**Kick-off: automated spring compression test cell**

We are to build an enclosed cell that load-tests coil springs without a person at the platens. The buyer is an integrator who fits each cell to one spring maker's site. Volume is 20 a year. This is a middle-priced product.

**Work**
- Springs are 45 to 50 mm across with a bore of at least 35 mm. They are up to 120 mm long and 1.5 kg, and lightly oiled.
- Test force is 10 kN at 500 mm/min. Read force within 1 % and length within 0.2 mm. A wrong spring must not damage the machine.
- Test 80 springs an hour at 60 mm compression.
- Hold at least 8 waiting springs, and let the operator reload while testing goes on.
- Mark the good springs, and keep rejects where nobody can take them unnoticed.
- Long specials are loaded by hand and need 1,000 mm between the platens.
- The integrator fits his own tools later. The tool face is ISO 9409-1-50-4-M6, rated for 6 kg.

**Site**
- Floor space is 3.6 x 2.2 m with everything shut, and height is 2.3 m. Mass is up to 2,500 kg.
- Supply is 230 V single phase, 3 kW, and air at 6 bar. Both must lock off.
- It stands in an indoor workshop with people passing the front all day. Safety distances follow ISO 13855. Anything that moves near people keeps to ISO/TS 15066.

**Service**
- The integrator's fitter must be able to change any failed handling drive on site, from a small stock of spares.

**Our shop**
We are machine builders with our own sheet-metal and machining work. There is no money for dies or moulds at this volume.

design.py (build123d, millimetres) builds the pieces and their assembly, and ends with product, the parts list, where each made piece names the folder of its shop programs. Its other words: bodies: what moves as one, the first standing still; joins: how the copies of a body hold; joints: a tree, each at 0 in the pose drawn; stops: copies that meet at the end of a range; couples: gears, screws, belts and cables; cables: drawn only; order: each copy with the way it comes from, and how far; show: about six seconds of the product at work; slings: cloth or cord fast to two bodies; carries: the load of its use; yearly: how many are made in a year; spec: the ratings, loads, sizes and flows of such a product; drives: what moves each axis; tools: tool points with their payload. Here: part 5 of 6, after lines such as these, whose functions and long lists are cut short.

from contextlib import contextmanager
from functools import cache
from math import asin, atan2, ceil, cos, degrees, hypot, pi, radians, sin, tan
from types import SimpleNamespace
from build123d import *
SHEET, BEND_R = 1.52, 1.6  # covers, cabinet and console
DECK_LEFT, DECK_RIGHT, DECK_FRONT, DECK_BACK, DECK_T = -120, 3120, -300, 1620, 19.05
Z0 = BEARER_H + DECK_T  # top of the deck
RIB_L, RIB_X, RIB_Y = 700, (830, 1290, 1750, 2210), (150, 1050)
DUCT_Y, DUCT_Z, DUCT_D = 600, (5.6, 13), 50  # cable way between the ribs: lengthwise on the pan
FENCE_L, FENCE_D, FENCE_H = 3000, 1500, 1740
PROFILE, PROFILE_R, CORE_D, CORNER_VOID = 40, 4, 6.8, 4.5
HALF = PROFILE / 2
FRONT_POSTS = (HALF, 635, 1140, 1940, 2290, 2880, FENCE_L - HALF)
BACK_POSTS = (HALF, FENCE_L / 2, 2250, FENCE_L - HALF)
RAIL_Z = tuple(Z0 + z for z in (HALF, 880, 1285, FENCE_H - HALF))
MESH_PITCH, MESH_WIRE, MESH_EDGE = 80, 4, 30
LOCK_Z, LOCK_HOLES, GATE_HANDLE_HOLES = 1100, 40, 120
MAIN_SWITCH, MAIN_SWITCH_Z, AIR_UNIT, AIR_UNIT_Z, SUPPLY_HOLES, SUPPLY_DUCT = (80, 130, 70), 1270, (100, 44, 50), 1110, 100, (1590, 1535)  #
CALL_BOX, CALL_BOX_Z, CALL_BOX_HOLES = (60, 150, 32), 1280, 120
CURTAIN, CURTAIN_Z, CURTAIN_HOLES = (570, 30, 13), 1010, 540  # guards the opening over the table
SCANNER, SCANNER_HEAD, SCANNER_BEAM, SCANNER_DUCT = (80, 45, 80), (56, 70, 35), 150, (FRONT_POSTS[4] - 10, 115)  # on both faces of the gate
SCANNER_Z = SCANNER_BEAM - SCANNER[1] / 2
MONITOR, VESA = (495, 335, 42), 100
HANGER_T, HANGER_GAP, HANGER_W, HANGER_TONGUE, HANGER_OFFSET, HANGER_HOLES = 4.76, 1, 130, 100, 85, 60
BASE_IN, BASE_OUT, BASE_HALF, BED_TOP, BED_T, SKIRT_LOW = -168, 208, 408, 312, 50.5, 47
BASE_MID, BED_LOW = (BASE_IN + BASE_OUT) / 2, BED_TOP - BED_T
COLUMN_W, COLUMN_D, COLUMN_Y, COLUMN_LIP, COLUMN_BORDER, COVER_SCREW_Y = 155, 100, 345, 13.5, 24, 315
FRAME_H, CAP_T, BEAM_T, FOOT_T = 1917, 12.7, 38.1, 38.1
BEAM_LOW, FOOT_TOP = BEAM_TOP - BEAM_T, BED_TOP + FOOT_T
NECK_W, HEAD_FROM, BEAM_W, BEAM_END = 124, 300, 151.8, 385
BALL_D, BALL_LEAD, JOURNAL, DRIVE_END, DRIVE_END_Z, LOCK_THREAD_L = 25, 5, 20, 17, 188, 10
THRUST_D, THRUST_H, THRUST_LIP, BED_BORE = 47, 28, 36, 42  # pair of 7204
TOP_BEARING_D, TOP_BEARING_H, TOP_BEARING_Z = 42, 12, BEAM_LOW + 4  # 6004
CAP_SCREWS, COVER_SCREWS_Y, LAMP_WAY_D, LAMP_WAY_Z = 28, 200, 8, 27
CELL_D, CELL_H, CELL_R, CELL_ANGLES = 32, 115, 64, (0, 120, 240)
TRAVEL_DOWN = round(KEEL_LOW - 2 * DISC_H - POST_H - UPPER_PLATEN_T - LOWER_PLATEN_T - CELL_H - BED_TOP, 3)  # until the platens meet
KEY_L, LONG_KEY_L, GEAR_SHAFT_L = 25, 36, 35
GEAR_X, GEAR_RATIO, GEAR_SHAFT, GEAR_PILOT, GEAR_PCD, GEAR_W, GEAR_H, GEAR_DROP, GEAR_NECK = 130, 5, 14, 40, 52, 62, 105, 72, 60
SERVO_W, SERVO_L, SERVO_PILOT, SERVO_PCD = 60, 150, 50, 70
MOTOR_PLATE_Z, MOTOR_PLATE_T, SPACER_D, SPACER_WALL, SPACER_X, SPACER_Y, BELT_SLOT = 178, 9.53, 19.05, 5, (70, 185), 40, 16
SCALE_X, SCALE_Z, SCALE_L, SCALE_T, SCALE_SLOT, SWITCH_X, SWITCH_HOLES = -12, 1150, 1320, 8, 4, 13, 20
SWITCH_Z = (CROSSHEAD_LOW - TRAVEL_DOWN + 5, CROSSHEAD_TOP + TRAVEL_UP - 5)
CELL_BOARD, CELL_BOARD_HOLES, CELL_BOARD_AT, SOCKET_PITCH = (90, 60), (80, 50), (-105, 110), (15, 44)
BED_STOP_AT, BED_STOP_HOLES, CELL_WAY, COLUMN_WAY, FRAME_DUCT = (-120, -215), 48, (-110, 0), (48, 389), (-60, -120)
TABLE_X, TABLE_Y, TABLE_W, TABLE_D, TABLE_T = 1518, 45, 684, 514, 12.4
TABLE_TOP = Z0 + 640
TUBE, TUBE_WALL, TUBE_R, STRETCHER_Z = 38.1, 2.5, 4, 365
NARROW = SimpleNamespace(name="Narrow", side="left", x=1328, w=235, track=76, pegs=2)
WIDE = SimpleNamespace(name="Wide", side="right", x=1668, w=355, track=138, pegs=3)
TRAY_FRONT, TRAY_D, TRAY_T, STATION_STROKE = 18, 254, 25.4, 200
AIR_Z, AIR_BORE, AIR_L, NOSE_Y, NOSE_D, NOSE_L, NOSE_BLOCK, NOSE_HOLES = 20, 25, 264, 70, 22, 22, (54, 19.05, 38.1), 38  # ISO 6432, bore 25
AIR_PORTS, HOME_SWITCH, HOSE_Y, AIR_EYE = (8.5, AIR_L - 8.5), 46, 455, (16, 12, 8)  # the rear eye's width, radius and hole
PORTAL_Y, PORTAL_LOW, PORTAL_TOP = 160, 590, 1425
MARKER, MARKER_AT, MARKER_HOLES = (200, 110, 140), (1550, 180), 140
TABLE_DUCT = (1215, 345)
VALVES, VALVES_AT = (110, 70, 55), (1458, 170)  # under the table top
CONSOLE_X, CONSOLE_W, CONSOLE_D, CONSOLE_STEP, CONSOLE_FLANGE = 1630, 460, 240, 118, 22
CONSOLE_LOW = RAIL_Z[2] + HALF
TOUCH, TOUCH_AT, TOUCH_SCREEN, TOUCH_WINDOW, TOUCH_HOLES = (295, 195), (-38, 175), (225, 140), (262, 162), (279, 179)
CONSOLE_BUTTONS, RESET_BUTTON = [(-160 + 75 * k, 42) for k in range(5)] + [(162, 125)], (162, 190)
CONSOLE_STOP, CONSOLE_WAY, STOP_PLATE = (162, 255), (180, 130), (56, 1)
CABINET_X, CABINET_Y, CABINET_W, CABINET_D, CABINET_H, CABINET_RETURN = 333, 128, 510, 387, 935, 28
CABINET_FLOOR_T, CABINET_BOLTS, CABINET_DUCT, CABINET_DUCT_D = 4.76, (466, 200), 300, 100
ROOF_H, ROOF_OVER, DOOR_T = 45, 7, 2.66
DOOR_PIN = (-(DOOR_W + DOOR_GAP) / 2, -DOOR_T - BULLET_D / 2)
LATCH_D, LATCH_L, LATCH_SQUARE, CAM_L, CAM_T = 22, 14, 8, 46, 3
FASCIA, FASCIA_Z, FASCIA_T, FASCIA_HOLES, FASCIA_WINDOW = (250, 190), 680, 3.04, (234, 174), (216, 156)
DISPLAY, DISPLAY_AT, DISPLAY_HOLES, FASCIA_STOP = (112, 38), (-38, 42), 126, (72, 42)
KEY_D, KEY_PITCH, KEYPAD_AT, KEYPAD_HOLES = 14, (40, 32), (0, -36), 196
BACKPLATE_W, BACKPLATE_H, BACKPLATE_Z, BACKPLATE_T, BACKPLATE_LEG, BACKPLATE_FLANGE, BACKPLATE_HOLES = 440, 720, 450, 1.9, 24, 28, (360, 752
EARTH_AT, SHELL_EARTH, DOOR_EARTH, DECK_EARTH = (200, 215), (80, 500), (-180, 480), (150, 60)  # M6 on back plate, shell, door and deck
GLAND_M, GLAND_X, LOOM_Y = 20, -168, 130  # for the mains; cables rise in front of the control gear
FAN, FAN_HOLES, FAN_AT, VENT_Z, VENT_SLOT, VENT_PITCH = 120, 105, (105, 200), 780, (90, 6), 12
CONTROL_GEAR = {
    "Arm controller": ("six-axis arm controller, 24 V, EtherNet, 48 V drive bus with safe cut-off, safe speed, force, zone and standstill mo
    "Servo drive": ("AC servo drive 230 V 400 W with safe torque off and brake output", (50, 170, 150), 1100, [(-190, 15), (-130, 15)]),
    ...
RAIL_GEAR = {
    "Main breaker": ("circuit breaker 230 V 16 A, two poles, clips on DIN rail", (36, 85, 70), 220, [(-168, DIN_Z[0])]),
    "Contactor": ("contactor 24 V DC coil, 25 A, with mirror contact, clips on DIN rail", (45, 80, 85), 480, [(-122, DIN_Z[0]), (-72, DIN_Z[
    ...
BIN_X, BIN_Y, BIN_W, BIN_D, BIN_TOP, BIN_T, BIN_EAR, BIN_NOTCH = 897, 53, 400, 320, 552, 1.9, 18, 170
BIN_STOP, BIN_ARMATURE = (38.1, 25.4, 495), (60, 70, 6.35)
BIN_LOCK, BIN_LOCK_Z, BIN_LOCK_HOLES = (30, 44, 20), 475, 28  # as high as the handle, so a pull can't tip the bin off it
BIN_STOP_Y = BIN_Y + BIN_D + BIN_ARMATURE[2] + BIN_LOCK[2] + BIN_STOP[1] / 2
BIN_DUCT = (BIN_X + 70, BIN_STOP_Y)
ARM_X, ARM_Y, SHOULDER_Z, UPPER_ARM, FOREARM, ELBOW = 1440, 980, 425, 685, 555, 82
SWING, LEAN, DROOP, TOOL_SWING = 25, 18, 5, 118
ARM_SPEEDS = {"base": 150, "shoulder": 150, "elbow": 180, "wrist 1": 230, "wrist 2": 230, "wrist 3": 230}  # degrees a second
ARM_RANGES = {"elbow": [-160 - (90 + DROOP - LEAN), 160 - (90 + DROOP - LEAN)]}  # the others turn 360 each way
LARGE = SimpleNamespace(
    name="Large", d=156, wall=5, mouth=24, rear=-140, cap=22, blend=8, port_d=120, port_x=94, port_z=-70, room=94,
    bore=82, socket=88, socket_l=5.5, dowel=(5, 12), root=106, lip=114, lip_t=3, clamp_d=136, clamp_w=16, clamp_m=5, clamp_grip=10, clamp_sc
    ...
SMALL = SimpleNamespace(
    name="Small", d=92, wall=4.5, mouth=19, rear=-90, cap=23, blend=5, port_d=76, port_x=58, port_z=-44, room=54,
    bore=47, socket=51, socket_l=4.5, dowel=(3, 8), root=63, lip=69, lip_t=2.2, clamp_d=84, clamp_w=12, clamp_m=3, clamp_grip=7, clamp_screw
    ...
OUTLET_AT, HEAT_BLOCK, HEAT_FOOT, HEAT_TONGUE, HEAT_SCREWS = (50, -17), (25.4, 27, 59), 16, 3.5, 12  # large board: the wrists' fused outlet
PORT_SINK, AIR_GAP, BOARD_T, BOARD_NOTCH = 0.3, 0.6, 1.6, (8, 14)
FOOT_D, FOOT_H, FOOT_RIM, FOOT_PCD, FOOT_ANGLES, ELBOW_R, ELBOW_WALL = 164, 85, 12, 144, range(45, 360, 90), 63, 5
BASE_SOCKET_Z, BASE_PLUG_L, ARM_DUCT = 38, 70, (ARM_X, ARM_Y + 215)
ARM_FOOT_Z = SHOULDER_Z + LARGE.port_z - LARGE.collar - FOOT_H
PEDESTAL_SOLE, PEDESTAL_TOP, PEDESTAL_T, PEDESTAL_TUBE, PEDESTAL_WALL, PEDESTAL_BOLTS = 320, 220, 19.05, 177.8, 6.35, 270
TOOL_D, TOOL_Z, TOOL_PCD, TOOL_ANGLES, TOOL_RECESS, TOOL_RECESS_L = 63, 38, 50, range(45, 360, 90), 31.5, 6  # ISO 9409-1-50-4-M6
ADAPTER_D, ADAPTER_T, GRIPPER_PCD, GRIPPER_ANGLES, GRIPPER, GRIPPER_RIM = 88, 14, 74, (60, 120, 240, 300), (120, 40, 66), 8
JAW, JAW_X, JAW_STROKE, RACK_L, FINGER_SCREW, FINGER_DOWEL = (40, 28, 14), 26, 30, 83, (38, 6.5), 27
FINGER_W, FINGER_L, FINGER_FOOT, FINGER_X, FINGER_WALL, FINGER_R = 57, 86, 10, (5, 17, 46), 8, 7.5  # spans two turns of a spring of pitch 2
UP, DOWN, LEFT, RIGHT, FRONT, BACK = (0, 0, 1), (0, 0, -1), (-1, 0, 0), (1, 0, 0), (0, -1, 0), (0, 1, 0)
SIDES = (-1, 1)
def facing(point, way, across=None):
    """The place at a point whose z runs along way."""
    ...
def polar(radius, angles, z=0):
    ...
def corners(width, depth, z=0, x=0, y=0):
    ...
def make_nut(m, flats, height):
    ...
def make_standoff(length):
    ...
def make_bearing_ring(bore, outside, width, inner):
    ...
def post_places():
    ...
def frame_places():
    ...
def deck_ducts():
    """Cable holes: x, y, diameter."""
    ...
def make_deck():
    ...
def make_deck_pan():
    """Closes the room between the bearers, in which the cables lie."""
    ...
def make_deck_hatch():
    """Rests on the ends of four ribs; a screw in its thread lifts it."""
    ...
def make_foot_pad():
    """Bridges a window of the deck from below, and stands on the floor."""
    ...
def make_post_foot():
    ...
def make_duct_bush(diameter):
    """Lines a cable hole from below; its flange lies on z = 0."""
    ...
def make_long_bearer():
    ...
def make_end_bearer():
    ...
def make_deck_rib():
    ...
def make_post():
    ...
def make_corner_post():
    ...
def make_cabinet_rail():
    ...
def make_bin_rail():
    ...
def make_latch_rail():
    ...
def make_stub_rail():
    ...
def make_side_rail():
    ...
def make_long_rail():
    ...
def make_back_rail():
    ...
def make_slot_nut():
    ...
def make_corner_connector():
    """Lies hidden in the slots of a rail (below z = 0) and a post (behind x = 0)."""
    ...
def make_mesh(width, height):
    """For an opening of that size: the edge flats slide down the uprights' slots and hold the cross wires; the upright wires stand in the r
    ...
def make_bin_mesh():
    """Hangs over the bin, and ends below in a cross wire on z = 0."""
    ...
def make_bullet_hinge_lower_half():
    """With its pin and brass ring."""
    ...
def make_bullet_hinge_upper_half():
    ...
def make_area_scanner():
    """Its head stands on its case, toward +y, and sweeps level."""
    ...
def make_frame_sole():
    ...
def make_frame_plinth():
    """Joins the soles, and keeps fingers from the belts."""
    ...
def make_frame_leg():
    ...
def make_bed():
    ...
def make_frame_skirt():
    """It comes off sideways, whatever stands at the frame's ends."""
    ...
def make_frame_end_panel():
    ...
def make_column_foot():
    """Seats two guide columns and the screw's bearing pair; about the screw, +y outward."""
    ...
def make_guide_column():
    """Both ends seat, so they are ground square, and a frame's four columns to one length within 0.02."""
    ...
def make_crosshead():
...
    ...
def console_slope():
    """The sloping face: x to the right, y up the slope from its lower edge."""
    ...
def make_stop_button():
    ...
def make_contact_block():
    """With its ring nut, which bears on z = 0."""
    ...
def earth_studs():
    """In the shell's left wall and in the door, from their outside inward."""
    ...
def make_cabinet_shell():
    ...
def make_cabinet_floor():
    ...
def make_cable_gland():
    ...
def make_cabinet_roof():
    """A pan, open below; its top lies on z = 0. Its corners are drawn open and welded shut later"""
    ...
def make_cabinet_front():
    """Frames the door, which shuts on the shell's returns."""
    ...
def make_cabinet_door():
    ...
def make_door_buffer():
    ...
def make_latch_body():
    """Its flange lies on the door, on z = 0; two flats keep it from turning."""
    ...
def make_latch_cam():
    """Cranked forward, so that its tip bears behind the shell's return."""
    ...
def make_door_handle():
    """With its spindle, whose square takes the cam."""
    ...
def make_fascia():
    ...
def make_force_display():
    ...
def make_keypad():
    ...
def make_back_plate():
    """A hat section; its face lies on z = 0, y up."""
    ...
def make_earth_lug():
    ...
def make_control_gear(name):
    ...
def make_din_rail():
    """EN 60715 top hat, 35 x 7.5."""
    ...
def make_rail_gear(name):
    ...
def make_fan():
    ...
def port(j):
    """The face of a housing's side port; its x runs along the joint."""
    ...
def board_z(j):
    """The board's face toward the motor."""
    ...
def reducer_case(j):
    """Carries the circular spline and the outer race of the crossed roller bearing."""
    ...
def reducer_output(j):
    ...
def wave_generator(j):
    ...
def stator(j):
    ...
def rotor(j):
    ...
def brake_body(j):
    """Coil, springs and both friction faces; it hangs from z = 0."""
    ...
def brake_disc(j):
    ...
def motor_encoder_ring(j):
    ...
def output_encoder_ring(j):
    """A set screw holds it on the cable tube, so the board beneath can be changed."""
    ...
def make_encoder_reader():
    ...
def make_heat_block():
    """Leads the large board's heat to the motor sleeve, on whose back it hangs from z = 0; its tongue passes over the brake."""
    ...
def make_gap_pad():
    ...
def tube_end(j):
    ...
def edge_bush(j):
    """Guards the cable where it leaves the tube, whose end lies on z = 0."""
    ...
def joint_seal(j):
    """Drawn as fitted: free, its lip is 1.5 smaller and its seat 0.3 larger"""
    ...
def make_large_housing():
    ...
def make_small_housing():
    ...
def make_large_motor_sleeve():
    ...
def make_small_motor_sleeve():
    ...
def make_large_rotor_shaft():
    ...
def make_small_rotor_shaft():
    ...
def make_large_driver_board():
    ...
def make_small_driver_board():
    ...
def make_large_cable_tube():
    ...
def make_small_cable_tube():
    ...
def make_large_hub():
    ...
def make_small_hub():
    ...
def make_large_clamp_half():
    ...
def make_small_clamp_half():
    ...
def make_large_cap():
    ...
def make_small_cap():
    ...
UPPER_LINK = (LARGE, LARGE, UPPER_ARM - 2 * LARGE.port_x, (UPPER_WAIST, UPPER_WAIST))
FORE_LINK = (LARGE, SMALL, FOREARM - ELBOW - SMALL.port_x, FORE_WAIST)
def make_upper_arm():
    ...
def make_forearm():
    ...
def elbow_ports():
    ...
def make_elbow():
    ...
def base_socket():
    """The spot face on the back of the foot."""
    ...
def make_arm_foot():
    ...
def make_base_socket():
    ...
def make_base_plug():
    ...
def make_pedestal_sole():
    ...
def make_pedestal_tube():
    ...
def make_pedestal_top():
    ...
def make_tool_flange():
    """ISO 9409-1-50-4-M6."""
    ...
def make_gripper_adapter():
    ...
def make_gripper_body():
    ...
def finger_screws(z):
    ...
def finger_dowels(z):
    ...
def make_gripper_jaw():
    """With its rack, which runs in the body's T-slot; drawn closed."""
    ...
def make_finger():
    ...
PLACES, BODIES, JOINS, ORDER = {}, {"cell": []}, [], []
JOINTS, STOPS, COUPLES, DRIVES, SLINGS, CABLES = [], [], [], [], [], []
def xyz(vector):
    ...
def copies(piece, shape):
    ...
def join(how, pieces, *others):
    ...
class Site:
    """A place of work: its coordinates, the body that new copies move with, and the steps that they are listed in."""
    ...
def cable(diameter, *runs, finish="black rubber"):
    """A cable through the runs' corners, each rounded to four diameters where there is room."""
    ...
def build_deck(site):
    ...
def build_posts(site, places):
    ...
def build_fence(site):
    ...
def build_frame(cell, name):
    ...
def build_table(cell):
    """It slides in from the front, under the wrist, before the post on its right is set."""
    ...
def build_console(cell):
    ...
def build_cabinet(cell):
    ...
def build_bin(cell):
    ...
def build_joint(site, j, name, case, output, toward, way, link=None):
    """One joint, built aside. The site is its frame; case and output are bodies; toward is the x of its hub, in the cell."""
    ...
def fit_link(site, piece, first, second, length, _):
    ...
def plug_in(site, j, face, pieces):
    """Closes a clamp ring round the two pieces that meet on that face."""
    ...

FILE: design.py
def build_arm(cell):
    base = cell.at(Pos(ARM_X, ARM_Y))
    with base.aside("pedestal") as bench:
        tube = bench.fit("Pedestal tube", [(0, 0, Z0 + PEDESTAL_T)])
        top = bench.fit("Pedestal top", [(0, 0, ARM_FOOT_Z)])
        join("weld", top + bench.fit("Pedestal sole", [(0, 0, Z0)], DOWN), *tube)
        join("press", bench.fit("Dowel 6x20", polar(FOOT_PCD / 2, (0, 180), ARM_FOOT_Z - 10), UP, 15), *top)
    base.screw("Cap screw M12x35", corners(PEDESTAL_BOLTS, PEDESTAL_BOLTS, Z0 + PEDESTAL_T))
    foot = base.fit("Arm foot", [(0, 0, ARM_FOOT_Z)])
    base.screw("Cap screw M8x25", polar(FOOT_PCD / 2, FOOT_ANGLES, ARM_FOOT_Z + FOOT_RIM))
    for piece in ("Base socket", "Base plug"):
        base.screw(piece, [Pos(0, 0, ARM_FOOT_Z) * base_socket()], 15)

    # The arm's plane: x along the shoulder's axis, -y ahead
    arm = base.at(Pos(0, 0, SHOULDER_Z) * Rot(0, 0, SWING))
    upper, fore = Vector(0, -sin(radians(LEAN)), cos(radians(LEAN))), Vector(0, -cos(radians(DROOP)), -sin(radians(DROOP)))
    tool, side = Vector(-sin(radians(TOOL_SWING)), -cos(radians(TOOL_SWING)), 0), Vector(RIGHT)
    shoulder = side * (LARGE.port_x + LARGE.collar)
    corner = shoulder + upper * UPPER_ARM - side * (LARGE.collar + ELBOW)
    wrist = corner + fore * FOREARM - side * SMALL.port_z
    knuckle = wrist + side * (SMALL.collar + SMALL.port_x)
    hand = knuckle + Vector(DOWN) * (SMALL.collar + SMALL.port_x - SMALL.port_z)
    frames = [facing((0, 0, LARGE.port_z), DOWN, side), facing(shoulder, LEFT, upper), facing(shoulder + upper * UPPER_ARM, LEFT, -upper),
              facing(wrist, RIGHT, -fore), facing(knuckle - Vector(DOWN) * SMALL.port_z, DOWN, LEFT), facing(hand - tool * SMALL.port_z, tool, UP)]
    names, on = ["cell", *ARM_SPEEDS], arm
    for name, frame, way in zip(ARM_SPEEDS, frames, (UP, RIGHT, RIGHT, RIGHT, UP, tool)):
        on = on.joint(name, "hinge", way, frame.position, range=ARM_RANGES.get(name, [-360, 360]))
    j1, j2, j3, j4, j5, j6 = names[1:]
    one = build_joint(arm.at(frames[0]), LARGE, j1, j1, "cell", RIGHT, DOWN)
    plug_in(base, LARGE, Pos(0, 0, ARM_FOOT_Z + FOOT_H), foot + one.hub)
    two = build_joint(arm.at(frames[1]), LARGE, j2, j2, j1, UP, DOWN)
    plug_in(one.site, LARGE, port(LARGE), one.housing + two.hub)
    upper_arm = fit_link(two.site.at(port(LARGE)), "Upper arm", *UPPER_LINK)
    plug_in(two.site, LARGE, port(LARGE), two.housing + upper_arm)
    three = build_joint(arm.at(frames[2]), LARGE, j3, j2, j3, arm.way(fore), LEFT)
    plug_in(three.site, LARGE, port(LARGE), three.housing + upper_arm)
    elbow = arm.at(facing(corner, RIGHT, fore), j3)
    bend = elbow.fit("Elbow", way=DOWN, travel=30)
    plug_in(elbow, LARGE, elbow_ports()[0], bend + three.hub)
    plug = fit_link(elbow.at(elbow_ports()[1]), "Forearm", *FORE_LINK)
    plug_in(elbow, LARGE, elbow_ports()[1], bend + plug)
    joints = [one.site, two.site, three.site]
    for frame, name, case, toward, link in zip(frames[3:], (j4, j5, j6), (j3, j4, j5), (UP, arm.way(tool), arm.way(tool.cross(Vector(UP)))), (None, None, "Tool flange")):
        built = build_joint(arm.at(frame), SMALL, name, case, name, toward, LEFT, link)
        plug_in(built.site, SMALL, port(SMALL), built.housing + plug)
        joints, plug = joints + [built.site], built.hub
    face = arm.at(facing(hand + tool * (TOOL_Z - SMALL.port_z), tool, tool.cross(Vector(UP))), j6)
    build_gripper(face)
    return joints, elbow, face


def build_gripper(face):
    join("press", face.fit("Dowel 6x16", [(TOOL_PCD / 2, 0, -8)], UP, 12), "Tool flange-1")
    with face.aside("gripper adapter", UP, 15) as bench:
        adapter = bench.fit("Gripper adapter")
        join("press", bench.fit("Dowel 5x16", polar(GRIPPER_PCD / 2, (0, 180), ADAPTER_T - 8), UP, 12), *adapter)
    face.screw("Cap screw M6x16", polar(TOOL_PCD / 2, TOOL_ANGLES, ADAPTER_T - 6.5), 26)
    guide = face.at(Pos(0, 0, ADAPTER_T + GRIPPER[2]))
    jaws = [guide.at(Rot(0, 0, turn)).joint(name, "slide", RIGHT, range=[0, JAW_STROKE]) for name, turn in (("jaw", 0), ("second jaw", 180))]
    body, *racks = face.put([face.copy("Gripper body", (0, 0, ADAPTER_T))] + [jaw.copy("Gripper jaw") for jaw in jaws], UP, 15)
    face.screw("Cap screw M5x20", polar(GRIPPER_PCD / 2, GRIPPER_ANGLES, ADAPTER_T + GRIPPER_RIM))
    for jaw, rack in zip(jaws, racks):
        with jaw.aside(f"{jaw.body} finger", UP, 15) as bench:
            finger = bench.fit("Finger", [(0, 0, JAW[2])])
            join("press", bench.fit("Dowel 5x16", finger_dowels(JAW[2] - 8), DOWN, 12), *finger)
        jaw.screw("Cap screw M5x20", finger_screws(JAW[2] + FINGER_FOOT))
        STOPS.extend({"joint": jaw.body, "at": at, "between": [rack, body]} for at in (0, JAW_STROKE))
    COUPLES.append({"follows": "second jaw", "drive": "jaw", "ratio": 1, "between": racks[::-1], "unit": True})
    DRIVES.append({"joint": "jaw", "by": [body, racks[0]], "rated": 140, "peak": 140, "speed": 50, "brake": True})


# -------- The cell

CELL = Site(ORDER)
build_deck(CELL)
FRAMES = [CELL.at(place) for place in frame_places()]
for frame_site, frame_name in zip(FRAMES, ("left", "right")):
    build_frame(frame_site, frame_name)
ARM_JOINTS, ELBOW_SITE, TOOL_FACE = build_arm(CELL)
build_cabinet(CELL)
build_posts(CELL, post_places()[:3])
build_table(CELL)
build_posts(CELL, post_places()[3:])
MONITORS = build_fence(CELL)
build_console(CELL)
build_bin(CELL)


# ======== Cables and hoses
# 230 V, 16 A, from the building through Main switch (padlock, 30 mA trip) and Main breaker to Terminal block, Control supply and the two Contactors in series.
# Earth from the mains cable to Terminal block, from there to Back plate, shell, door and Deck, and in each motor cable and the arm's cable.
#   Fence, table, frames and pedestal are screwed into bare threads of the earthed deck.
# 230 V behind the Contactors: each Servo drive (3 A, 8 A peak) feeds its Servo motor and brake by one cable and reads its encoder by another; Drive supply.
# 48 V, 32 A, from Drive supply through Arm controller, which limits it to 25 A, and Base plug, on one bus with CAN from driver board to driver board, to the gripper.
#   The elbow's board feeds the wrists through a 7 A fuse. Brake chopper takes the energy of braking and lowering, 540 W at most, and keeps the bus under 53 V.
#   Each board drives its stator (large 25 A, 38 A peak; small 5 A, 11 A peak), measures all three phases, switches its brake, and reads both encoders on SPI.
#   One more core brings 48 V, 1 A, from Arm controller to the boards' logic and brakes alone: with the drives off, a console button, held down, frees the chosen axis.
#   The bus is loose cores, whose contacts go into their plugs after threading; it is drawn as one cable
# 24 V, 20 A (13 A in use), from Control supply to the fuses in Terminal block, and from each by its own cable to PLC, Safety relay, Arm controller, Test computer (1.5 A on 4 A),
#   each monitor (1 A on 2 A), Fan, fascia, console with Call boxes, Marking head, Valve island, and each Load cell board, which reads three Load cells, Limit switches and
#   Position sensor, and switches its lamp.
# Test computer runs the tests, takes the frame's calibrated give (0.3 mm at 10 kN) off each length.
# Safety relay has a yellow cable of its own to each device, which also feeds it; the PLC only listens.
#   In, 15 of 16: four stop buttons, Guard lock, Bin lock, both bars of Light curtain, both Area scanners, both stations' home switches (by way of Valve island),
#   the reset button, which is the console's button under its stop button, the Contactors' mirror contacts and the dump valve's monitor.
#   Out, 13 of 16: both Contactors, both Servo drives, Marking head's fuse, the dump valve, both locks' coils, and five to Arm controller: bus cut-off, slow, standstill,
#   left station barred, right station barred.
#   A stop button, the gate, the bin or the inner Area scanner: the drives brake under power, and 0.5 s later the relay cuts both Servo drives' torque, the arm's bus, both Contactors
#   and Marking head's supply, the brakes close, and Valve island vents both cylinders. So it stays, as after power-up, until all is clear and the reset button is pressed and let go.
#   A stop button frees the gate.
#   The inner Area scanner watches the floor from 60 to 500 behind the fence, under table and gate, so nobody crawls in unseen.
#   The outer one watches 2050 round the front wall (ISO 13855: 1600 mm/s x 0.5 s + 1200 - 0.4 x 150 + 100). While anyone is there, the arm works on in its whole zone, but slow:
#   250 mm/s and 140 N at most (ISO/TS 15066).
#   Once the gate has been open, and after every power-up, a long special may be in a frame: both Servo drives then run only while the outer Area scanner sees nobody, until the reset button is held for 3 s.
#   Light curtain, when broken, cuts Marking head. With both stations home it is a hand, and the arm stands still until it is gone; a station that is out bars only its own pegs.
# The arm's zone: 100 inside the fence (x 140 to 2860, y 140 to 1360), and between the portal's legs forward to y 30. At the frames it reaches y 1280; back and sides are shut by panes.
# Air, 6 bar, from the building to Air unit (padlock, vents when shut), which feeds Valve island, and that both ends of each cylinder, with 1.5 bar.

CABINET = CELL.at(Pos(CABINET_X, CABINET_Y, Z0))
PLATE_Y, LANE, LANE_GAP = CABINET_D - SHEET - BACKPLATE_LEG, 11, 0.7
LANES, CABINET_LANES = [], iter(range(30))  # the diameters of the cables that lie side by side between the ribs; places in the cabinet's duct
TABLE_LANES = iter([(8.5 * (k - (count - 1) / 2), y) for y, count in ((-9, 4), (0, 5), (9, 4)) for k in range(count)])
POWER, SIGNAL, SAFE, AIR, EARTH = "black rubber", "grey plastic", "yellow plastic", "blue plastic", "#9ccb2a plastic"


def terminal(name, number=0, x=0, z=0):
    """From the loom to the front of a unit in the cabinet."""
    _, size, _, places = {**CONTROL_GEAR, **RAIL_GEAR}[name]
    at_x, at_z = places[number]
    return [(at_x + x, y, BACKPLATE_Z + at_z + z) for y in (LOOM_Y, PLATE_Y - size[2])]


def fuse(number):
    return terminal("Terminal block", 0, 15 * number - 80)


def relay_input(number):
    return terminal("Safety relay", 0, 12 * (number % 8 - 3.5), 16 - 8 * (number // 8))


def relay_output(number):
    return terminal("Safety relay", 0, 12 * (number % 8 - 3.5), -8 - 8 * (number // 8))


def cable_way(diameter, start, end):
    """Under the deck, from beneath one hole to beneath another, beside the last cable."""
    LANES.append(diameter + LANE_GAP)
    low, high, y = *DUCT_Z, RIB_Y[0] + RIB_L / 2 + 2 + sum(LANES) - diameter / 2
    way = 30 if end[0] > start[0] else -30
    return CELL.run((*start, high), (start[0], y, high), (start[0] + way, y, low), (end[0] - way, y, low), (end[0], y, high), (*end, high))


def under_deck(diameter, start, x, y):
    """From a terminal in the cabinet down its duct and along the cable way, to a point under the deck."""
    row, column = divmod(next(CABINET_LANES), 6)
    across, deep, low = LANE * (column - 2.5), CABINET_DUCT + 12 * (row - 2.5), 45 + LANE * row
    inside = CABINET.run(*start[::-1], (start[0][0], LOOM_Y, low), (across, deep - 60, low), (across, deep, low))
    return inside + cable_way(diameter, (CABINET_X + across, CABINET_Y + deep), (x, y))


def table_lane():
    """The next free place in the hole behind the table."""
    x, y = next(TABLE_LANES)
    return TABLE_DUCT[0] + x, TABLE_DUCT[1] + y


def under_table_top(at, unit, size, y=0, z=20):
    """From the hole behind the table to the left side of a unit under its top."""
    high, x = TABLE_TOP - TABLE_T - TUBE - 30 - y / 2, unit[0] - size[0] / 2
    return CELL.run((*at, high), (x - 90 + y, at[1], high), (x - 90 + y, unit[1] + y, high), (x - 40, unit[1] + y, TABLE_TOP - TABLE_T - z), (x, unit[1] + y, TABLE_TOP - TABLE_T - z))


def wire_supply():
    """Mains and air climb behind the post to their units, and come down again."""
    post, (x, y) = BACK_POSTS[1], SUPPLY_DUCT

    def climb(side, back, z, width):
        near, out, turn = post + 7 * side, post + side * (width / 2 + 20 + back), AIR_UNIT_Z - 140 - back
        return CELL.run((near, FENCE_D + back, 140), (near, FENCE_D + back, turn), (out, FENCE_D + 31, turn + 30), (out, FENCE_D + 31, z), (post + side * width / 2, FENCE_D + 31, z))

    mains, air, at = (18, MAIN_SWITCH_Z, MAIN_SWITCH[0]), (6, AIR_UNIT_Z, AIR_UNIT[0]), table_lane()
    for diameter, unit, finish in ((8, mains, SIGNAL), (8, air, AIR)):
        foot = [(post - 7, DECK_BACK, Z0 + unit[0]), (post - 7, FENCE_D + unit[0], Z0 + unit[0])]
        cable(diameter, CELL.run(*foot), climb(-1, *unit), finish=finish)
    gland = (CABINET_X + GLAND_X, CABINET_Y + LOOM_Y)
    cable(8, climb(1, *mains)[::-1], CELL.run((x - 5, y, 100)), cable_way(8, (x - 5, y), gland), CABINET.run((GLAND_X, LOOM_Y, 30), *terminal("Main breaker", z=-10)), finish=SIGNAL)
    cable(8, climb(1, *air)[::-1], CELL.run((x + 5, y, 85)), cable_way(8, (x + 5, y), at), under_table_top(at, VALVES_AT, VALVES, 20), finish=AIR)


def wire_cabinet():
    def unit(name, x=0, z=0, number=0):
        return terminal(name, number, x, z)

    mains = [(unit("Main breaker", 0, 10), unit("Terminal block", -170, 10), 7), (unit("Terminal block", -155, 10), unit("Contactor", 0, 12), 7), (unit("Contactor", 0, -12), unit("Contactor", 0, 12, 1), 7),
             (unit("Contactor", 12, -12, 1), unit("Drive supply", 0, 70), 7), (unit("Contactor", -12, -12, 1), unit("Servo drive", 0, 60), 6), (unit("Contactor", 0, -12, 1), unit("Servo drive", 0, 60, 1), 6),
             (unit("Terminal block", -155, -10), unit("Control supply", 0, 40), 6)]
    low_volts = [(unit("Drive supply", 0, -70), unit("Arm controller", -50, 70), 8), (unit("Arm controller", 106, 70), unit("Brake chopper", 0, -70), 7), (unit("Control supply", 0, -40), unit("Terminal block", -95, -10), 7),
                 (fuse(0), unit("Safety relay", -24, 0), 4), (fuse(1), unit("PLC", -45, -12), 5), (fuse(2), unit("Arm controller", 20, 70), 5), (fuse(3), unit("Test computer", 0, 70), 5)]
    signals = [(unit("PLC", -45, 12), unit("Safety relay", 24, 0), 4), (unit("PLC", 45, -12), unit("Terminal block", 170, 10), 8), (unit("PLC", 15, -12), unit("Arm controller", 150, 70), 5),
               (unit("PLC", 45, 12), unit("Test computer", 0, 45), 5), (unit("PLC", -15, -12), unit("Servo drive", 0, 25, 1), 4), (unit("Servo drive", 0, 0, 1), unit("Servo drive"), 4)]
    cut = [unit("Contactor", 14, 0), unit("Contactor", 14, 0, 1), unit("Servo drive", 14, 40), unit("Servo drive", 14, 40, 1), unit("Terminal block", 130, 10)]  # the last feeds Marking head's fuse
    cut += [unit("Arm controller", 15 * k - 180, 70) for k in range(5)]  # bus cut-off, slow, standstill, left and right station barred
    mirrors = [(relay_input(13), unit("Contactor", -14, 0, 1), 4), (unit("Contactor", -14, 18, 1), unit("Contactor", -14, 18), 4)]
    for links, finish in ((mains + low_volts, POWER), (signals, SIGNAL), ([(relay_output(k), end, 4) for k, end in enumerate(cut)] + mirrors, SAFE)):
        for start, end, diameter in links:
            cable(diameter, CABINET.run(*start[::-1], *end), finish=finish)
    fan = (CABINET_W / 2 - SHEET - 12, FAN_AT[0])
    cable(3, CABINET.run(*fuse(4)[::-1], (*fan, 420), (*fan, FAN_AT[1] + FAN / 2)), finish="red plastic")
    door = CABINET.at(body="cabinet door")

    def to_door(start, k, *end):
        """Along the hinge, where it twists, to a part on the door."""
        x, z = DOOR_PIN[0] + 22 + 5 * k, end[0][2]
        return CABINET.run(*start[::-1], (x, LOOM_Y - 40, 230 - 6 * k), (x, 22, 230 - 6 * k), (x, 22, 280)) + door.run((x, 14, z - 50), (x, 14, z), *end)

    for k, ((x, z), depth, start) in enumerate(((DISPLAY_AT, 24, fuse(5)), (KEYPAD_AT, 12, fuse(6)), (FASCIA_STOP, 46, relay_input(0)))):
        high = FASCIA_Z + z + 8 * (k == 2)
        cable(4, to_door(start, k, (-150, depth + 20, high), (x, depth + 20, high), (x, depth - DOOR_T, high)), finish=SAFE if k == 2 else SIGNAL)
    cable(3.5, CABINET.run(*unit("Main breaker", 0, -10)[::-1], *unit("Terminal block", -140, 12)), finish=EARTH)  # the mains cable's earth core, which runs on unswitched
    plate_stud = facing((EARTH_AT[0], PLATE_Y, BACKPLATE_Z + EARTH_AT[1]), FRONT, RIGHT)
    for k, (stud, height) in enumerate(zip((plate_stud, Pos(*DECK_EARTH), *earth_studs()), (5.2, 0, SHEET, DOOR_T))):
        start, lug = unit("Terminal block", 12 * (k % 2) - 128, 12 * (k // 2) - 6), [xyz((stud * Pos(0, y, height + z)).position) for y, z in ((26, 35), (26, 2.6), (14, 2.6))]
        cable(3.5, to_door(start, 3, *lug) if k == 3 else CABINET.run(*start[::-1], (lug[0][0], LOOM_Y, lug[0][2]), *lug), finish=EARTH)


def wire_frame(site, number):
    def rise(diameter, unit, dx, dy):
        at = (FRAME_DUCT[0] + dx, FRAME_DUCT[1] + dy)
        return under_deck(diameter, unit, *site.point(*at, 0)[:2]), at

    for (diameter, finish), z, dy, y in zip(((8, "orange plastic"), (6, "green plastic")), (-60, -30), (0, -14), (82, 132)):
        run, at = rise(diameter, terminal("Servo drive", number, z=z), 8, dy)
        motor = (-GEAR_NECK - y, MOTOR_PLATE_Z - GEAR_DROP)
        cable(diameter, run, site.run((*at, motor[1]), (GEAR_X - 110, *motor), (GEAR_X - SERVO_W / 2 - 12, *motor)), finish=finish)

    def plug(k, low=170):
        """Up to one of the board's sockets."""
        x, y = (middle + off for middle, off in zip(CELL_BOARD_AT, cell_socket(k)))
        return [(x, y, low), (x, y, BED_LOW - 10 - BOARD_T)]

    run, at = rise(6, fuse(7 + number), -10, 8)
    cable(6, run, site.run((*at, 170), *plug(0)), finish=SIGNAL)
    for k, ((x, y, z), (dx, dy, _)) in enumerate(zip(polar(CELL_R, CELL_ANGLES, BED_TOP + 30), polar(4, CELL_ANGLES))):
        way = (CELL_WAY[0] + dx, CELL_WAY[1] + dy)
        cable(4, site.run((x - CELL_D / 2 - 8, y, z), (-85, y, z), (*way, z), (*way, 200), *plug(k + 1, 200)))
    run, at = rise(5, relay_input(1 + number), -10, -8)
    cable(5, run, site.run((*at, 190), (*BED_STOP_AT, 190), (*BED_STOP_AT, BED_TOP + 30)), finish=SAFE)
    for k, (x, z, way) in enumerate(((SCALE_X, SCALE_Z - SCALE_L / 2, -1), *[(SWITCH_X, z - 16, -1) for z in SWITCH_Z])):
        lane = COLUMN_WAY[0] + 3.2 * (k - 1)
        cable(3, site.run((x, BEAM_END - 5, z), (x, BEAM_END - 5, z + 25 * way), (32, BEAM_END - 5, z + 25 * way), (lane, COLUMN_WAY[1], z + 50 * way), (lane, COLUMN_WAY[1], 150 + 5 * k), (-70, COLUMN_WAY[1], 150 + 5 * k),
                          *plug(k + 5, 150 + 5 * k)))
    top, lane = BEAM_LOW + LAMP_WAY_Z, -COLUMN_WAY[1]
    cable(3, site.run((0, -COLUMN_Y, FRAME_H + 20), (0, -COLUMN_Y, top), (0, lane - 2, top), (COLUMN_WAY[0], lane, top), (COLUMN_WAY[0], lane, 140), (-80, lane, 140), (-90, 0, 140), *plug(8, 140)))


def wire_table():
    def to_station(s, k, lane, z, end):
        """From the valves' back under the apron, then in a loop that swings as far forward as it now leans back."""
        x, high, low = VALVES_AT[0] + 16 * (k - 2.5), TABLE_TOP - TABLE_T - VALVES[2] + 7, STRETCHER_Z + 30 + 5 * k
        return CELL.run((x, VALVES_AT[1] + VALVES[1] / 2, high), (x, TABLE_Y + TABLE_D / 2 + 15, high), (lane, HOSE_Y - 70, low), (lane, HOSE_Y, low), (lane, HOSE_Y, low + 60)) + CELL.at(body=f"{s.side} station").run(
            (lane, HOSE_Y + STATION_STROKE / 2, TABLE_TOP + z), (lane, NOSE_Y + NOSE_L + end, TABLE_TOP + z))

    for k, s in zip((1, 4), (NARROW, WIDE)):
        for side in SIDES:
            cable(6, to_station(s, k + side, s.x + side * 24, AIR_Z, AIR_PORTS[side > 0] + 6), finish=AIR)
        cable(3, to_station(s, k, s.x, AIR_Z + 17, HOME_SWITCH))
    for start, y, finish in ((fuse(9), 4, SIGNAL), (relay_output(10), -10, SAFE), (relay_input(11), -24, SAFE)):  # supply and bus, dump valve, home switches
        at = table_lane()
        cable(5, under_deck(5, start, *at), under_table_top(at, VALVES_AT, VALVES, y), finish=finish)
    (x, y), beside, low, foot = SCANNER_DUCT, FRONT_POSTS[4] + HALF + 4, Z0 + 20, SCANNER_Z - (SCANNER[1] + SCANNER_HEAD[2]) / 2
    cable(5, under_deck(5, relay_input(3), x + 4, y), CELL.run((x + 4, y, low), (beside, y - 30, low), (beside, -SCANNER[2] / 2, low), (beside, -SCANNER[2] / 2, foot)), finish=SAFE)
    cable(5, under_deck(5, relay_input(9), x - 4, y), CELL.run((x - 4, y, foot)), finish=SAFE)
    lock = BIN_STOP_Y - BIN_STOP[1] / 2 - BIN_LOCK[2] / 2, Z0 + BIN_LOCK_Z
    cable(5, under_deck(5, relay_input(4), *BIN_DUCT), CELL.run((*BIN_DUCT, lock[1] - 80), (BIN_DUCT[0], *lock), (BIN_X + BIN_LOCK[0] / 2, *lock)), finish=SAFE)

def wire_front():
    leg, beam_back, right_leg = TABLE_X - TABLE_W / 2 - PROFILE, PORTAL_Y + PROFILE, TABLE_X + TABLE_W / 2 + PROFILE
    left, right, back = *FRONT_POSTS[2:4], PROFILE + 5
    behind, z, ledge = CONSOLE_D + 35, CONSOLE_LOW + CONSOLE_WAY[1], PORTAL_TOP + 12
    console = CELL.at(Pos(CONSOLE_X, 0, CONSOLE_LOW) * console_slope())

    def up_the_leg(diameter, start, k, top):
        """Behind the portal's left leg, in rows of four."""
        at, x, y, low = table_lane(), leg + 5 + 10 * (k % 4), beam_back + 5 + 9 * (k // 4), 90 + 10 * k
        return under_deck(diameter, start, *at) + CELL.run((*at, low), (x, at[1], low), (x, y, low), (x, y, top))

    def along_the_beam(diameter, start, k, x):
        high = PORTAL_TOP - 7 - 9 * (k % 4)
        return up_the_leg(diameter, start, k, high) + CELL.run((x, beam_back + 5 + 9 * (k // 4), high))

    def grommet(k, dx, low, up=0):
        """From inside the console out through a grommet, and down."""
        at = CONSOLE_X + k * CONSOLE_WAY[0] + dx
        return CELL.run((at, CONSOLE_D - 30, z + up), (at, behind + up, z + up), (at, behind + up, low))

    def from_panel(k, dx, low):
        panel = (TOUCH_AT[0] + k * 90 + 4 * dx, TOUCH_AT[1] + 30)
        return console.run((*panel, -36), (*panel, -70)) + grommet(k, dx, low)

    cable(8, along_the_beam(8, fuse(10), 4, CONSOLE_X - CONSOLE_WAY[0] - 70), from_panel(-1, -2.5, PORTAL_TOP - 7)[::-1], finish=SIGNAL)
    stop = console.run((*CONSOLE_STOP, -SHEET - 46), (*CONSOLE_STOP, -SHEET - 62)) + grommet(1, -3, PORTAL_TOP - 16)
    cable(5, along_the_beam(5, relay_input(5), 5, CONSOLE_X + CONSOLE_WAY[0] - 70), stop[::-1], finish=SAFE)
    reset = console.run((*RESET_BUTTON, -SHEET - 46), (*RESET_BUTTON, -SHEET - 70)) + grommet(1, 0.5, PORTAL_TOP - 25, 4.5)
    cable(4, along_the_beam(4, relay_input(10), 6, CONSOLE_X + CONSOLE_WAY[0] - 70), reset[::-1], finish=SAFE)
    head = PORTAL_TOP - PROFILE - 25
    cable(6, up_the_leg(6, fuse(14), 7, head), CELL.run((MARKER_AT[0] - MARKER[0] / 2, beam_back + 14, head)))
    eye, bar = CURTAIN_Z + CURTAIN[0] / 2 - 35, HALF + CURTAIN[2] / 2
    cable(4, up_the_leg(4, relay_input(6), 0, eye), CELL.run((leg - 14, beam_back + 5, eye + 12), (leg - 14, back + 25, eye + 12), (left + bar, back + 25, eye), (left + bar, HALF + CURTAIN[1] / 2, eye)), finish=SAFE)
    high = PORTAL_TOP - 25
    cable(4, along_the_beam(4, relay_input(7), 2, right_leg + 13.5), CELL.run((right - bar, back + 25, high), (right - bar, back + 25, eye), (right - bar, HALF + CURTAIN[1] / 2, eye)), finish=SAFE)
    cable(5, along_the_beam(5, relay_input(8), 3, right + 8), CELL.run((right + 8, back, high - 9), (right + 8, back, RAIL_Z[2]), (FRONT_POSTS[4], back, RAIL_Z[2]), (FRONT_POSTS[4], back + 10, LOCK_Z + 45)), finish=SAFE)
    monitor, box = (sum(FRONT_POSTS[1:3]) / 2 + MESH_PITCH, sum(RAIL_Z[2:]) / 2 + MESH_PITCH / 2), CALL_BOX_Z - 12
    for diameter, start, k, off in ((6, terminal("Test computer", 0, 0, -10), 1, 0), (4, fuse(11), 8, 8)):
        x, top, entry = left + off, ledge + 10 + off, monitor[1] + off
        cable(diameter, up_the_leg(diameter, start, k, top), CELL.run((x, back, top), (x, back, entry), (monitor[0], back, entry), (monitor[0], -HANGER_GAP - HANGER_T, entry)))
    for k, post in zip(SIDES, (left, right)):
        cable(4, from_panel(k, 4, ledge), CELL.run((post - k * 40, behind, ledge), (post - k * 40, PORTAL_Y, ledge), (post, back + 8, ledge - 12), (post, back + 8, box + 30), (post + k * 25, back + 8, box), (post + k * 25, 0, box)))
    for row in (CONSOLE_BUTTONS[:5], CONSOLE_BUTTONS[5:]):
        cable(4, console.run(*[(x, y, -SHEET - 48) for x, y in row], (TOUCH_AT[0] + 100, row[-1][1] / 2 + 90, -SHEET - 52), (TOUCH_AT[0] + 80, row[-1][1] / 2 + 90, -36)), finish=SIGNAL)
    for k, (site, (x, y, _)) in enumerate(zip(MONITORS, deck_ducts()[-2:])):
        for diameter, start, at in ((6, terminal("Test computer", 0, 0, -35 - 25 * k), x - 4), (4, fuse(12 + k), x + 4)):
            cable(diameter, under_deck(diameter, start, at, y), CELL.run((at, y, site.point(0, -MONITOR[1] / 2, 0)[2])))


def wire_arm():
    def socket_at(j, k, lift=0):
        """Over the board's inlet (k = 1), its outlet (k = -1) or its fused outlet (k = 0)."""
        x, y = (j.bus_socket[0], k * j.bus_socket[1]) if k else OUTLET_AT
        return x, -y, board_z(j) - BOARD_T - lift

    def to_port(site, j, k):
        """From a socket round the board's notch and the motor to the side port."""
        edge, high = (j.board_d - BOARD_NOTCH[0] + j.cable) / 2, j.plug_h + 1.2 * j.cable
        return site.run(socket_at(j, k), socket_at(j, k, high - 2), (edge, 0, board_z(j) - high), (edge, 0, j.bus_z), (j.port_x + 2, 0, (j.port_z + j.bus_z) / 2))

    def to_hub(site, j, k, output):
        """From a socket down the cable tube, in which it twists, to the hub."""
        high = board_z(j) - BOARD_T - j.plug_h - 1.6 * j.cable
        return site.run(socket_at(j, k), (*socket_at(j, k)[:2], high), (0, 0, high), (0, 0, tube_end(j) + 10)) + site.at(body=output).run((0, 0, j.collar + 1))

    one, two, three, four, five, six = ARM_JOINTS
    foot = CELL.at(Pos(ARM_X, ARM_Y, ARM_FOOT_Z) * base_socket())
    cable(LARGE.cable, under_deck(LARGE.cable, terminal("Arm controller", z=-60), *ARM_DUCT), CELL.run((*ARM_DUCT, ARM_FOOT_Z + BASE_SOCKET_Z)), foot.run((0, 0, BASE_PLUG_L - 20)))
    cable(LARGE.cable, foot.run((0, 0, 0), (0, 0, 2 - LARGE.port_d / 2)), to_hub(one, LARGE, 1, "cell")[::-1])
    cable(LARGE.cable, to_port(one, LARGE, -1)[:-1], to_hub(two, LARGE, 1, "base")[::-1])
    cable(LARGE.cable, to_port(two, LARGE, -1), to_port(three, LARGE, 1)[::-1])
    cable(SMALL.cable, to_hub(three, LARGE, 0, "elbow"), ELBOW_SITE.run((0, 0, 30), (30, 0, 0)), to_port(four, SMALL, 1)[::-1])
    cable(SMALL.cable, to_hub(four, SMALL, -1, "wrist 1"), to_port(five, SMALL, 1)[-2::-1])
    cable(SMALL.cable, to_hub(five, SMALL, -1, "wrist 2"), to_port(six, SMALL, 1)[-2::-1])
    cable(SMALL.cable, to_hub(six, SMALL, -1, "wrist 3"), TOOL_FACE.run((0, 0, ADAPTER_T + 14)))


wire_supply()
wire_cabinet()
for frame_number, frame_site in enumerate(FRAMES):
    wire_frame(frame_site, frame_number)
wire_table()
wire_front()
wire_arm()


# ======== The cell at work: the arm takes a spring from the wide station to the right frame, which presses it; each station runs out while the arm is away from it

def arm_at(*angles):
    return dict(zip(ARM_SPEEDS, angles))


NEAR, PICK, LIFT = arm_at(-28.6, -15.4, 2.4, 13, 121.6, 0), arm_at(-28.2, -8.1, -5.9, 14, 121.2, 0), arm_at(-28.2, -6.9, -13.9, 20.8, 121.2, 0)
CLEAR, BEFORE = arm_at(-25, -27.8, 7.4, 20.4, 118, 0), arm_at(46.6, -5.7, 42, -36.3, 136.4, 0)
OVER, PLACE, OUT = arm_at(51.3, 11.3, 22.7, -34, 131.7, 0), arm_at(51.3, 12.2, 23.3, -35.5, 131.7, 0), arm_at(47.8, 1.1, 40.7, -41.8, 135.2, 0)
READY, PRESSED, GRIPPED = arm_at(2, -22, 20, 2, 125, 90), 60 - TRAVEL_DOWN, 7.4  # a spring of 50 across, pressed to 60
SHOW = [{"move": move, "seconds": seconds} for move, seconds in (
    ({**CLEAR, "jaw": JAW_STROKE, "left crosshead": PRESSED / 2}, 0.6), ({**NEAR, "left crosshead": PRESSED}, 0.5), (PICK, 0.3), ({"jaw": GRIPPED}, 0.2), (LIFT, 0.3),
    ({**CLEAR, "left crosshead": PRESSED / 2}, 0.5), ({**BEFORE, "left crosshead": 0, "left station": STATION_STROKE}, 1), (OVER, 0.4), (PLACE, 0.2), ({"jaw": JAW_STROKE}, 0.2), (OUT, 0.3), (READY, 0.6),
    ({"right crosshead": PRESSED, "left station": 0, "right station": STATION_STROKE}, 1), ({"right crosshead": 0, "right station": 0}, 1),
    ({**arm_at(0, 0, 0, 0, 0, 0), "jaw": 0}, 0.6))]


if __name__ == "__main__":
    assembly = Compound(children=[
        *copies("Deck", make_deck()),  # Deck
        *copies("Long bearer", make_long_bearer()),  # Long bearer
        *copies("End bearer", make_end_bearer()),  # End bearer
        *copies("Deck rib", make_deck_rib()),  # Deck rib
        *copies("Foot pad", make_foot_pad()),  # Foot pad
        *copies("Duct bush 100", make_duct_bush(100)),  # Duct bush 100
        *copies("Duct bush 32", make_duct_bush(32)),  # Duct bush 32
        *copies("Duct bush 50", make_duct_bush(50)),  # Duct bush 50
        *copies("Duct bush 25", make_duct_bush(25)),  # Duct bush 25
        *copies("Deck pan", make_deck_pan()),  # Deck pan
        *copies("Deck hatch", make_deck_hatch()),  # Deck hatch
        *copies("Bed", make_bed()),  # Bed
        *copies("Frame leg", make_frame_leg()),  # Frame leg
        *copies("Frame sole", make_frame_sole()),  # Frame sole
        *copies("Frame plinth", make_frame_plinth()),  # Frame plinth
        *copies("Column foot", make_column_foot()),  # Column foot
        *copies("Thrust bearing outer ring", make_bearing_ring(JOURNAL, THRUST_D, THRUST_H, False)),  # Thrust bearing outer ring
        *copies("Thrust bearing inner ring", make_bearing_ring(JOURNAL, THRUST_D, THRUST_H, True)),  # Thrust bearing inner ring
        *copies("Guide column", make_guide_column()),  # Guide column
        *copies("Crosshead", make_crosshead()),  # Crosshead
        *copies("Crosshead keel", make_crosshead_keel()),  # Crosshead keel
        *copies("Guide bush", make_guide_bush()),  # Guide bush
        *copies("Ball screw", make_ball_screw()),  # Ball screw
        *copies("Ball nut", make_ball_nut()),  # Ball nut
        *copies("Disc spring", make_disc_spring()),  # Disc spring
        *copies("Overload post", make_overload_post()),  # Overload post
        *copies("Upper platen", make_upper_platen()),  # Upper platen
        *copies("Sleeve collar", make_sleeve_collar()),  # Sleeve collar
        *copies("Platen sleeve", make_platen_sleeve()),  # Platen sleeve
        *copies("Platen pin", make_platen_pin()),  # Platen pin
        *copies("Platen pin ring", make_platen_pin_ring()),  # Platen pin ring
        *copies("Position magnet", make_position_magnet()),  # Position magnet
        *copies("Stop sleeve", make_stop_sleeve()),  # Stop sleeve
        *copies("Top beam", make_top_beam()),  # Top beam
        *copies("Bearing spacer", make_bearing_spacer()),  # Bearing spacer
        *copies("Screw lock nut", make_screw_lock_nut()),  # Screw lock nut
        *copies("Top bearing outer ring", make_bearing_ring(JOURNAL, TOP_BEARING_D, TOP_BEARING_H, False)),  # Top bearing outer ring
        *copies("Top bearing inner ring", make_bearing_ring(JOURNAL, TOP_BEARING_D, TOP_BEARING_H, True)),  # Top bearing inner ring
        *copies("Load cell", make_load_cell()),  # Load cell
        *copies("Lower platen", make_lower_platen()),  # Lower platen
        *copies("Locator", make_locator()),  # Locator
        *copies("Standoff M3x10", make_standoff(10)),  # Standoff M3x10
        *copies("Load cell board", make_load_cell_board()),  # Load cell board
        *copies("Motor spacer", make_motor_spacer()),  # Motor spacer
        *copies("Gearbox case", make_gearbox_case()),  # Gearbox case
        *copies("Gearbox output", make_gearbox_output()),  # Gearbox output
        *copies("Gearbox input", make_gearbox_input()),  # Gearbox input
        *copies("Motor plate", make_motor_plate()),  # Motor plate
        *copies("Servo motor", make_servo_motor()),  # Servo motor
        *copies("Servo rotor", make_servo_rotor()),  # Servo rotor
        *copies("Key", make_key(KEY_L)),  # Key
        *copies("Long key", make_key(LONG_KEY_L)),  # Long key
        *copies("Motor pulley", make_motor_pulley()),  # Motor pulley
        *copies("Screw pulley", make_screw_pulley()),  # Screw pulley
        *copies("Toothed belt", make_toothed_belt()),  # Toothed belt
        *copies("Sensor strip", make_sensor_strip()),  # Sensor strip
        *copies("Position sensor", make_position_sensor()),  # Position sensor
        *copies("Limit switch", make_limit_switch()),  # Limit switch
        *copies("Lower bellows", make_lower_bellows()),  # Lower bellows
        *copies("Upper bellows", make_upper_bellows()),  # Upper bellows
        *copies("Column cover", make_column_cover()),  # Column cover
        *copies("Column panel", make_column_panel()),  # Column panel
        *copies("Lamp cap", make_lamp_cap()),  # Lamp cap
        *copies("Column cap", make_column_cap()),  # Column cap
        *copies("Beam cover", make_beam_cover()),  # Beam cover
        *copies("Lamp body", make_lamp_body()),  # Lamp body
        *copies("Lamp lens", make_lamp_lens()),  # Lamp lens
        *copies("Stop station", make_stop_station()),  # Stop station
        *copies("Stop station head", make_stop_station_head()),  # Stop station head
        *copies("Frame skirt", make_frame_skirt()),  # Frame skirt
        *copies("Frame end panel", make_frame_end_panel()),  # Frame end panel
        *copies("Pedestal tube", make_pedestal_tube()),  # Pedestal tube
        *copies("Pedestal top", make_pedestal_top()),  # Pedestal top
        *copies("Pedestal sole", make_pedestal_sole()),  # Pedestal sole
        *copies("Arm foot", make_arm_foot()),  # Arm foot
        *copies("Base socket", make_base_socket()),  # Base socket
        *copies("Base plug", make_base_plug()),  # Base plug
        *copies("Large housing", make_large_housing()),  # Large housing
        *copies("Large reducer case", reducer_case(LARGE)),  # Large reducer case
        *copies("Large reducer output", reducer_output(LARGE)),  # Large reducer output
        *copies("Large wave generator", wave_generator(LARGE)),  # Large wave generator
        *copies("Large rotor shaft", make_large_rotor_shaft()),  # Large rotor shaft
        *copies("Large rotor", rotor(LARGE)),  # Large rotor
        *copies("Large tube bearing outer ring", make_bearing_ring(*LARGE.tube_bearing, False)),  # Large tube bearing outer ring
        *copies("Large tube bearing inner ring", make_bearing_ring(*LARGE.tube_bearing, True)),  # Large tube bearing inner ring
        *copies("Large rear bearing outer ring", make_bearing_ring(*LARGE.bearing, False)),  # Large rear bearing outer ring
        *copies("Large rear bearing inner ring", make_bearing_ring(*LARGE.bearing, True)),  # Large rear bearing inner ring
        *copies("Large motor sleeve", make_large_motor_sleeve()),  # Large motor sleeve
        *copies("Large stator", stator(LARGE)),  # Large stator
        *copies("Large seal", joint_seal(LARGE)),  # Large seal
        *copies("Large hub", make_large_hub()),  # Large hub
        *copies("Large clamp half", make_large_clamp_half()),  # Large clamp half
        *copies("Large cable tube", make_large_cable_tube()),  # Large cable tube
        *copies("Large brake body", brake_body(LARGE)),  # Large brake body
        *copies("Large brake disc", brake_disc(LARGE)),  # Large brake disc
        *copies("Large motor encoder ring", motor_encoder_ring(LARGE)),  # Large motor encoder ring
        *copies("Standoff M3x25", make_standoff(25)),  # Standoff M3x25
        *copies("Heat block", make_heat_block()),  # Heat block
        *copies("Gap pad", make_gap_pad()),  # Gap pad
        *copies("Large driver board", make_large_driver_board()),  # Large driver board
        *copies("Encoder reader", make_encoder_reader()),  # Encoder reader
        *copies("Large output encoder ring", output_encoder_ring(LARGE)),  # Large output encoder ring
        *copies("Large edge bush", edge_bush(LARGE)),  # Large edge bush
        *copies("Large cap", make_large_cap()),  # Large cap
        *copies("Upper arm", make_upper_arm()),  # Upper arm
        *copies("Elbow", make_elbow()),  # Elbow
        *copies("Forearm", make_forearm()),  # Forearm
        *copies("Small housing", make_small_housing()),  # Small housing
        *copies("Small reducer case", reducer_case(SMALL)),  # Small reducer case
        *copies("Small reducer output", reducer_output(SMALL)),  # Small reducer output
        *copies("Small wave generator", wave_generator(SMALL)),  # Small wave generator
        *copies("Small rotor shaft", make_small_rotor_shaft()),  # Small rotor shaft
        *copies("Small rotor", rotor(SMALL)),  # Small rotor
        *copies("Small tube bearing outer ring", make_bearing_ring(*SMALL.tube_bearing, False)),  # Small tube bearing outer ring
        *copies("Small tube bearing inner ring", make_bearing_ring(*SMALL.tube_bearing, True)),  # Small tube bearing inner ring
        *copies("Small rear bearing outer ring", make_bearing_ring(*SMALL.bearing, False)),  # Small rear bearing outer ring
        *copies("Small rear bearing inner ring", make_bearing_ring(*SMALL.bearing, True)),  # Small rear bearing inner ring
        *copies("Small motor sleeve", make_small_motor_sleeve()),  # Small motor sleeve
        *copies("Small stator", stator(SMALL)),  # Small stator
        *copies("Small seal", joint_seal(SMALL)),  # Small seal
        *copies("Small hub", make_small_hub()),  # Small hub
        *copies("Small clamp half", make_small_clamp_half()),  # Small clamp half
        *copies("Small cable tube", make_small_cable_tube()),  # Small cable tube
        *copies("Small brake body", brake_body(SMALL)),  # Small brake body
        *copies("Small brake disc", brake_disc(SMALL)),  # Small brake disc
        *copies("Small motor encoder ring", motor_encoder_ring(SMALL)),  # Small motor encoder ring
        *copies("Standoff M3x20", make_standoff(20)),  # Standoff M3x20
        *copies("Small driver board", make_small_driver_board()),  # Small driver board
        *copies("Small output encoder ring", output_encoder_ring(SMALL)),  # Small output encoder ring
        *copies("Small edge bush", edge_bush(SMALL)),  # Small edge bush
        *copies("Small cap", make_small_cap()),  # Small cap
        *copies("Tool flange", make_tool_flange()),  # Tool flange
        *copies("Gripper adapter", make_gripper_adapter()),  # Gripper adapter
        *copies("Gripper body", make_gripper_body()),  # Gripper body
        *copies("Gripper jaw", make_gripper_jaw()),  # Gripper jaw
        *copies("Finger", make_finger()),  # Finger
        *copies("Cabinet shell", make_cabinet_shell()),  # Cabinet shell
        *copies("Cabinet front", make_cabinet_front()),  # Cabinet front
        *copies("Cabinet floor", make_cabinet_floor()),  # Cabinet floor
        *copies("Cabinet roof", make_cabinet_roof()),  # Cabinet roof
        *copies("Cable gland", make_cable_gland()),  # Cable gland
        *copies("Earth lug", make_earth_lug()),  # Earth lug
        *copies("Back plate", make_back_plate()),  # Back plate
        *copies("Arm controller", make_control_gear("Arm controller")),  # Arm controller
        *copies("Servo drive", make_control_gear("Servo drive")),  # Servo drive
        *copies("Drive supply", make_control_gear("Drive supply")),  # Drive supply
        *copies("Control supply", make_control_gear("Control supply")),  # Control supply
        *copies("Brake chopper", make_control_gear("Brake chopper")),  # Brake chopper
        *copies("Test computer", make_control_gear("Test computer")),  # Test computer
        *copies("DIN rail", make_din_rail()),  # DIN rail
        *copies("Main breaker", make_rail_gear("Main breaker")),  # Main breaker
        *copies("Contactor", make_rail_gear("Contactor")),  # Contactor
        *copies("Safety relay", make_rail_gear("Safety relay")),  # Safety relay
        *copies("PLC", make_rail_gear("PLC")),  # PLC
        *copies("Terminal block", make_rail_gear("Terminal block")),  # Terminal block
        *copies("Fan", make_fan()),  # Fan
        *copies("Cabinet door", make_cabinet_door()),  # Cabinet door
        *copies("Bullet hinge lower half", make_bullet_hinge_lower_half()),  # Bullet hinge lower half
        *copies("Bullet hinge upper half", make_bullet_hinge_upper_half()),  # Bullet hinge upper half
        *copies("Door buffer", make_door_buffer()),  # Door buffer
        *copies("Door handle", make_door_handle()),  # Door handle
        *copies("Latch body", make_latch_body()),  # Latch body
        *copies("Latch nut", make_nut(LATCH_D, 27, 5)),  # Latch nut
        *copies("Latch cam", make_latch_cam()),  # Latch cam
        *copies("Fascia", make_fascia()),  # Fascia
        *copies("Force display", make_force_display()),  # Force display
        *copies("Keypad", make_keypad()),  # Keypad
        *copies("Stop button", make_stop_button()),  # Stop button
        *copies("Contact block", make_contact_block()),  # Contact block
        *copies("Table top", make_table_top()),  # Table top
        *copies("Table leg", make_table_leg()),  # Table leg
        *copies("Long table tube", make_long_table_tube()),  # Long table tube
        *copies("Side apron", make_side_apron()),  # Side apron
        *copies("Side stretcher", make_side_stretcher()),  # Side stretcher
        *copies("Table shoe", make_table_shoe()),  # Table shoe
        *copies("Valve island", make_valve_island()),  # Valve island
        *copies("Area scanner", make_area_scanner()),  # Area scanner
        *copies("Profile rail", make_profile_rail()),  # Profile rail
        *copies("Carriage", make_carriage()),  # Carriage
        *copies("Air cylinder barrel", make_air_cylinder_barrel()),  # Air cylinder barrel
        *copies("Air cylinder rod", make_air_cylinder_rod()),  # Air cylinder rod
        *copies("Nose block", make_nose_block()),  # Nose block
        *copies("Rod nut", make_rod_nut()),  # Rod nut
        *copies("Floating joint", make_floating_joint()),  # Floating joint
        *copies("Rod anchor", make_rod_anchor()),  # Rod anchor
        *copies("Narrow tray", make_narrow_tray()),  # Narrow tray
        *copies("Cheek", make_cheek()),  # Cheek
        *copies("Peg pad", make_peg_pad()),  # Peg pad
        *copies("Peg", make_peg()),  # Peg
        *copies("Narrow shelf", make_narrow_shelf()),  # Narrow shelf
        *copies("Wide tray", make_wide_tray()),  # Wide tray
        *copies("Wide shelf", make_wide_shelf()),  # Wide shelf
        *copies("Portal leg", make_portal_leg()),  # Portal leg
        *copies("Portal beam", make_portal_beam()),  # Portal beam
        *copies("Slot nut", make_slot_nut()),  # Slot nut
        *copies("Marking head", make_marking_head()),  # Marking head
        *copies("Corner post", make_corner_post()),  # Corner post
        *copies("Post", make_post()),  # Post
        *copies("Post foot", make_post_foot()),  # Post foot
        *copies("Bin mesh", make_bin_mesh()),  # Bin mesh
        *copies("Cabinet rail", make_cabinet_rail()),  # Cabinet rail
        *copies("Latch rail", make_latch_rail()),  # Latch rail
        *copies("Stub rail", make_stub_rail()),  # Stub rail
        *copies("Long rail", make_long_rail()),  # Long rail
        *copies("Back rail", make_back_rail()),  # Back rail
        *copies("Corner connector", make_corner_connector()),  # Corner connector
        *copies("Side rail", make_side_rail()),  # Side rail
        *copies("Mesh 310 x 820", make_mesh(310, 820)),  # Mesh 310 x 820
        *copies("Mesh 1440 x 820", make_mesh(1440, 820)),  # Mesh 1440 x 820
        *copies("Mesh 710 x 820", make_mesh(710, 820)),  # Mesh 710 x 820
        *copies("Mesh 690 x 820", make_mesh(690, 820)),  # Mesh 690 x 820
        *copies("Bin rail", make_bin_rail()),  # Bin rail
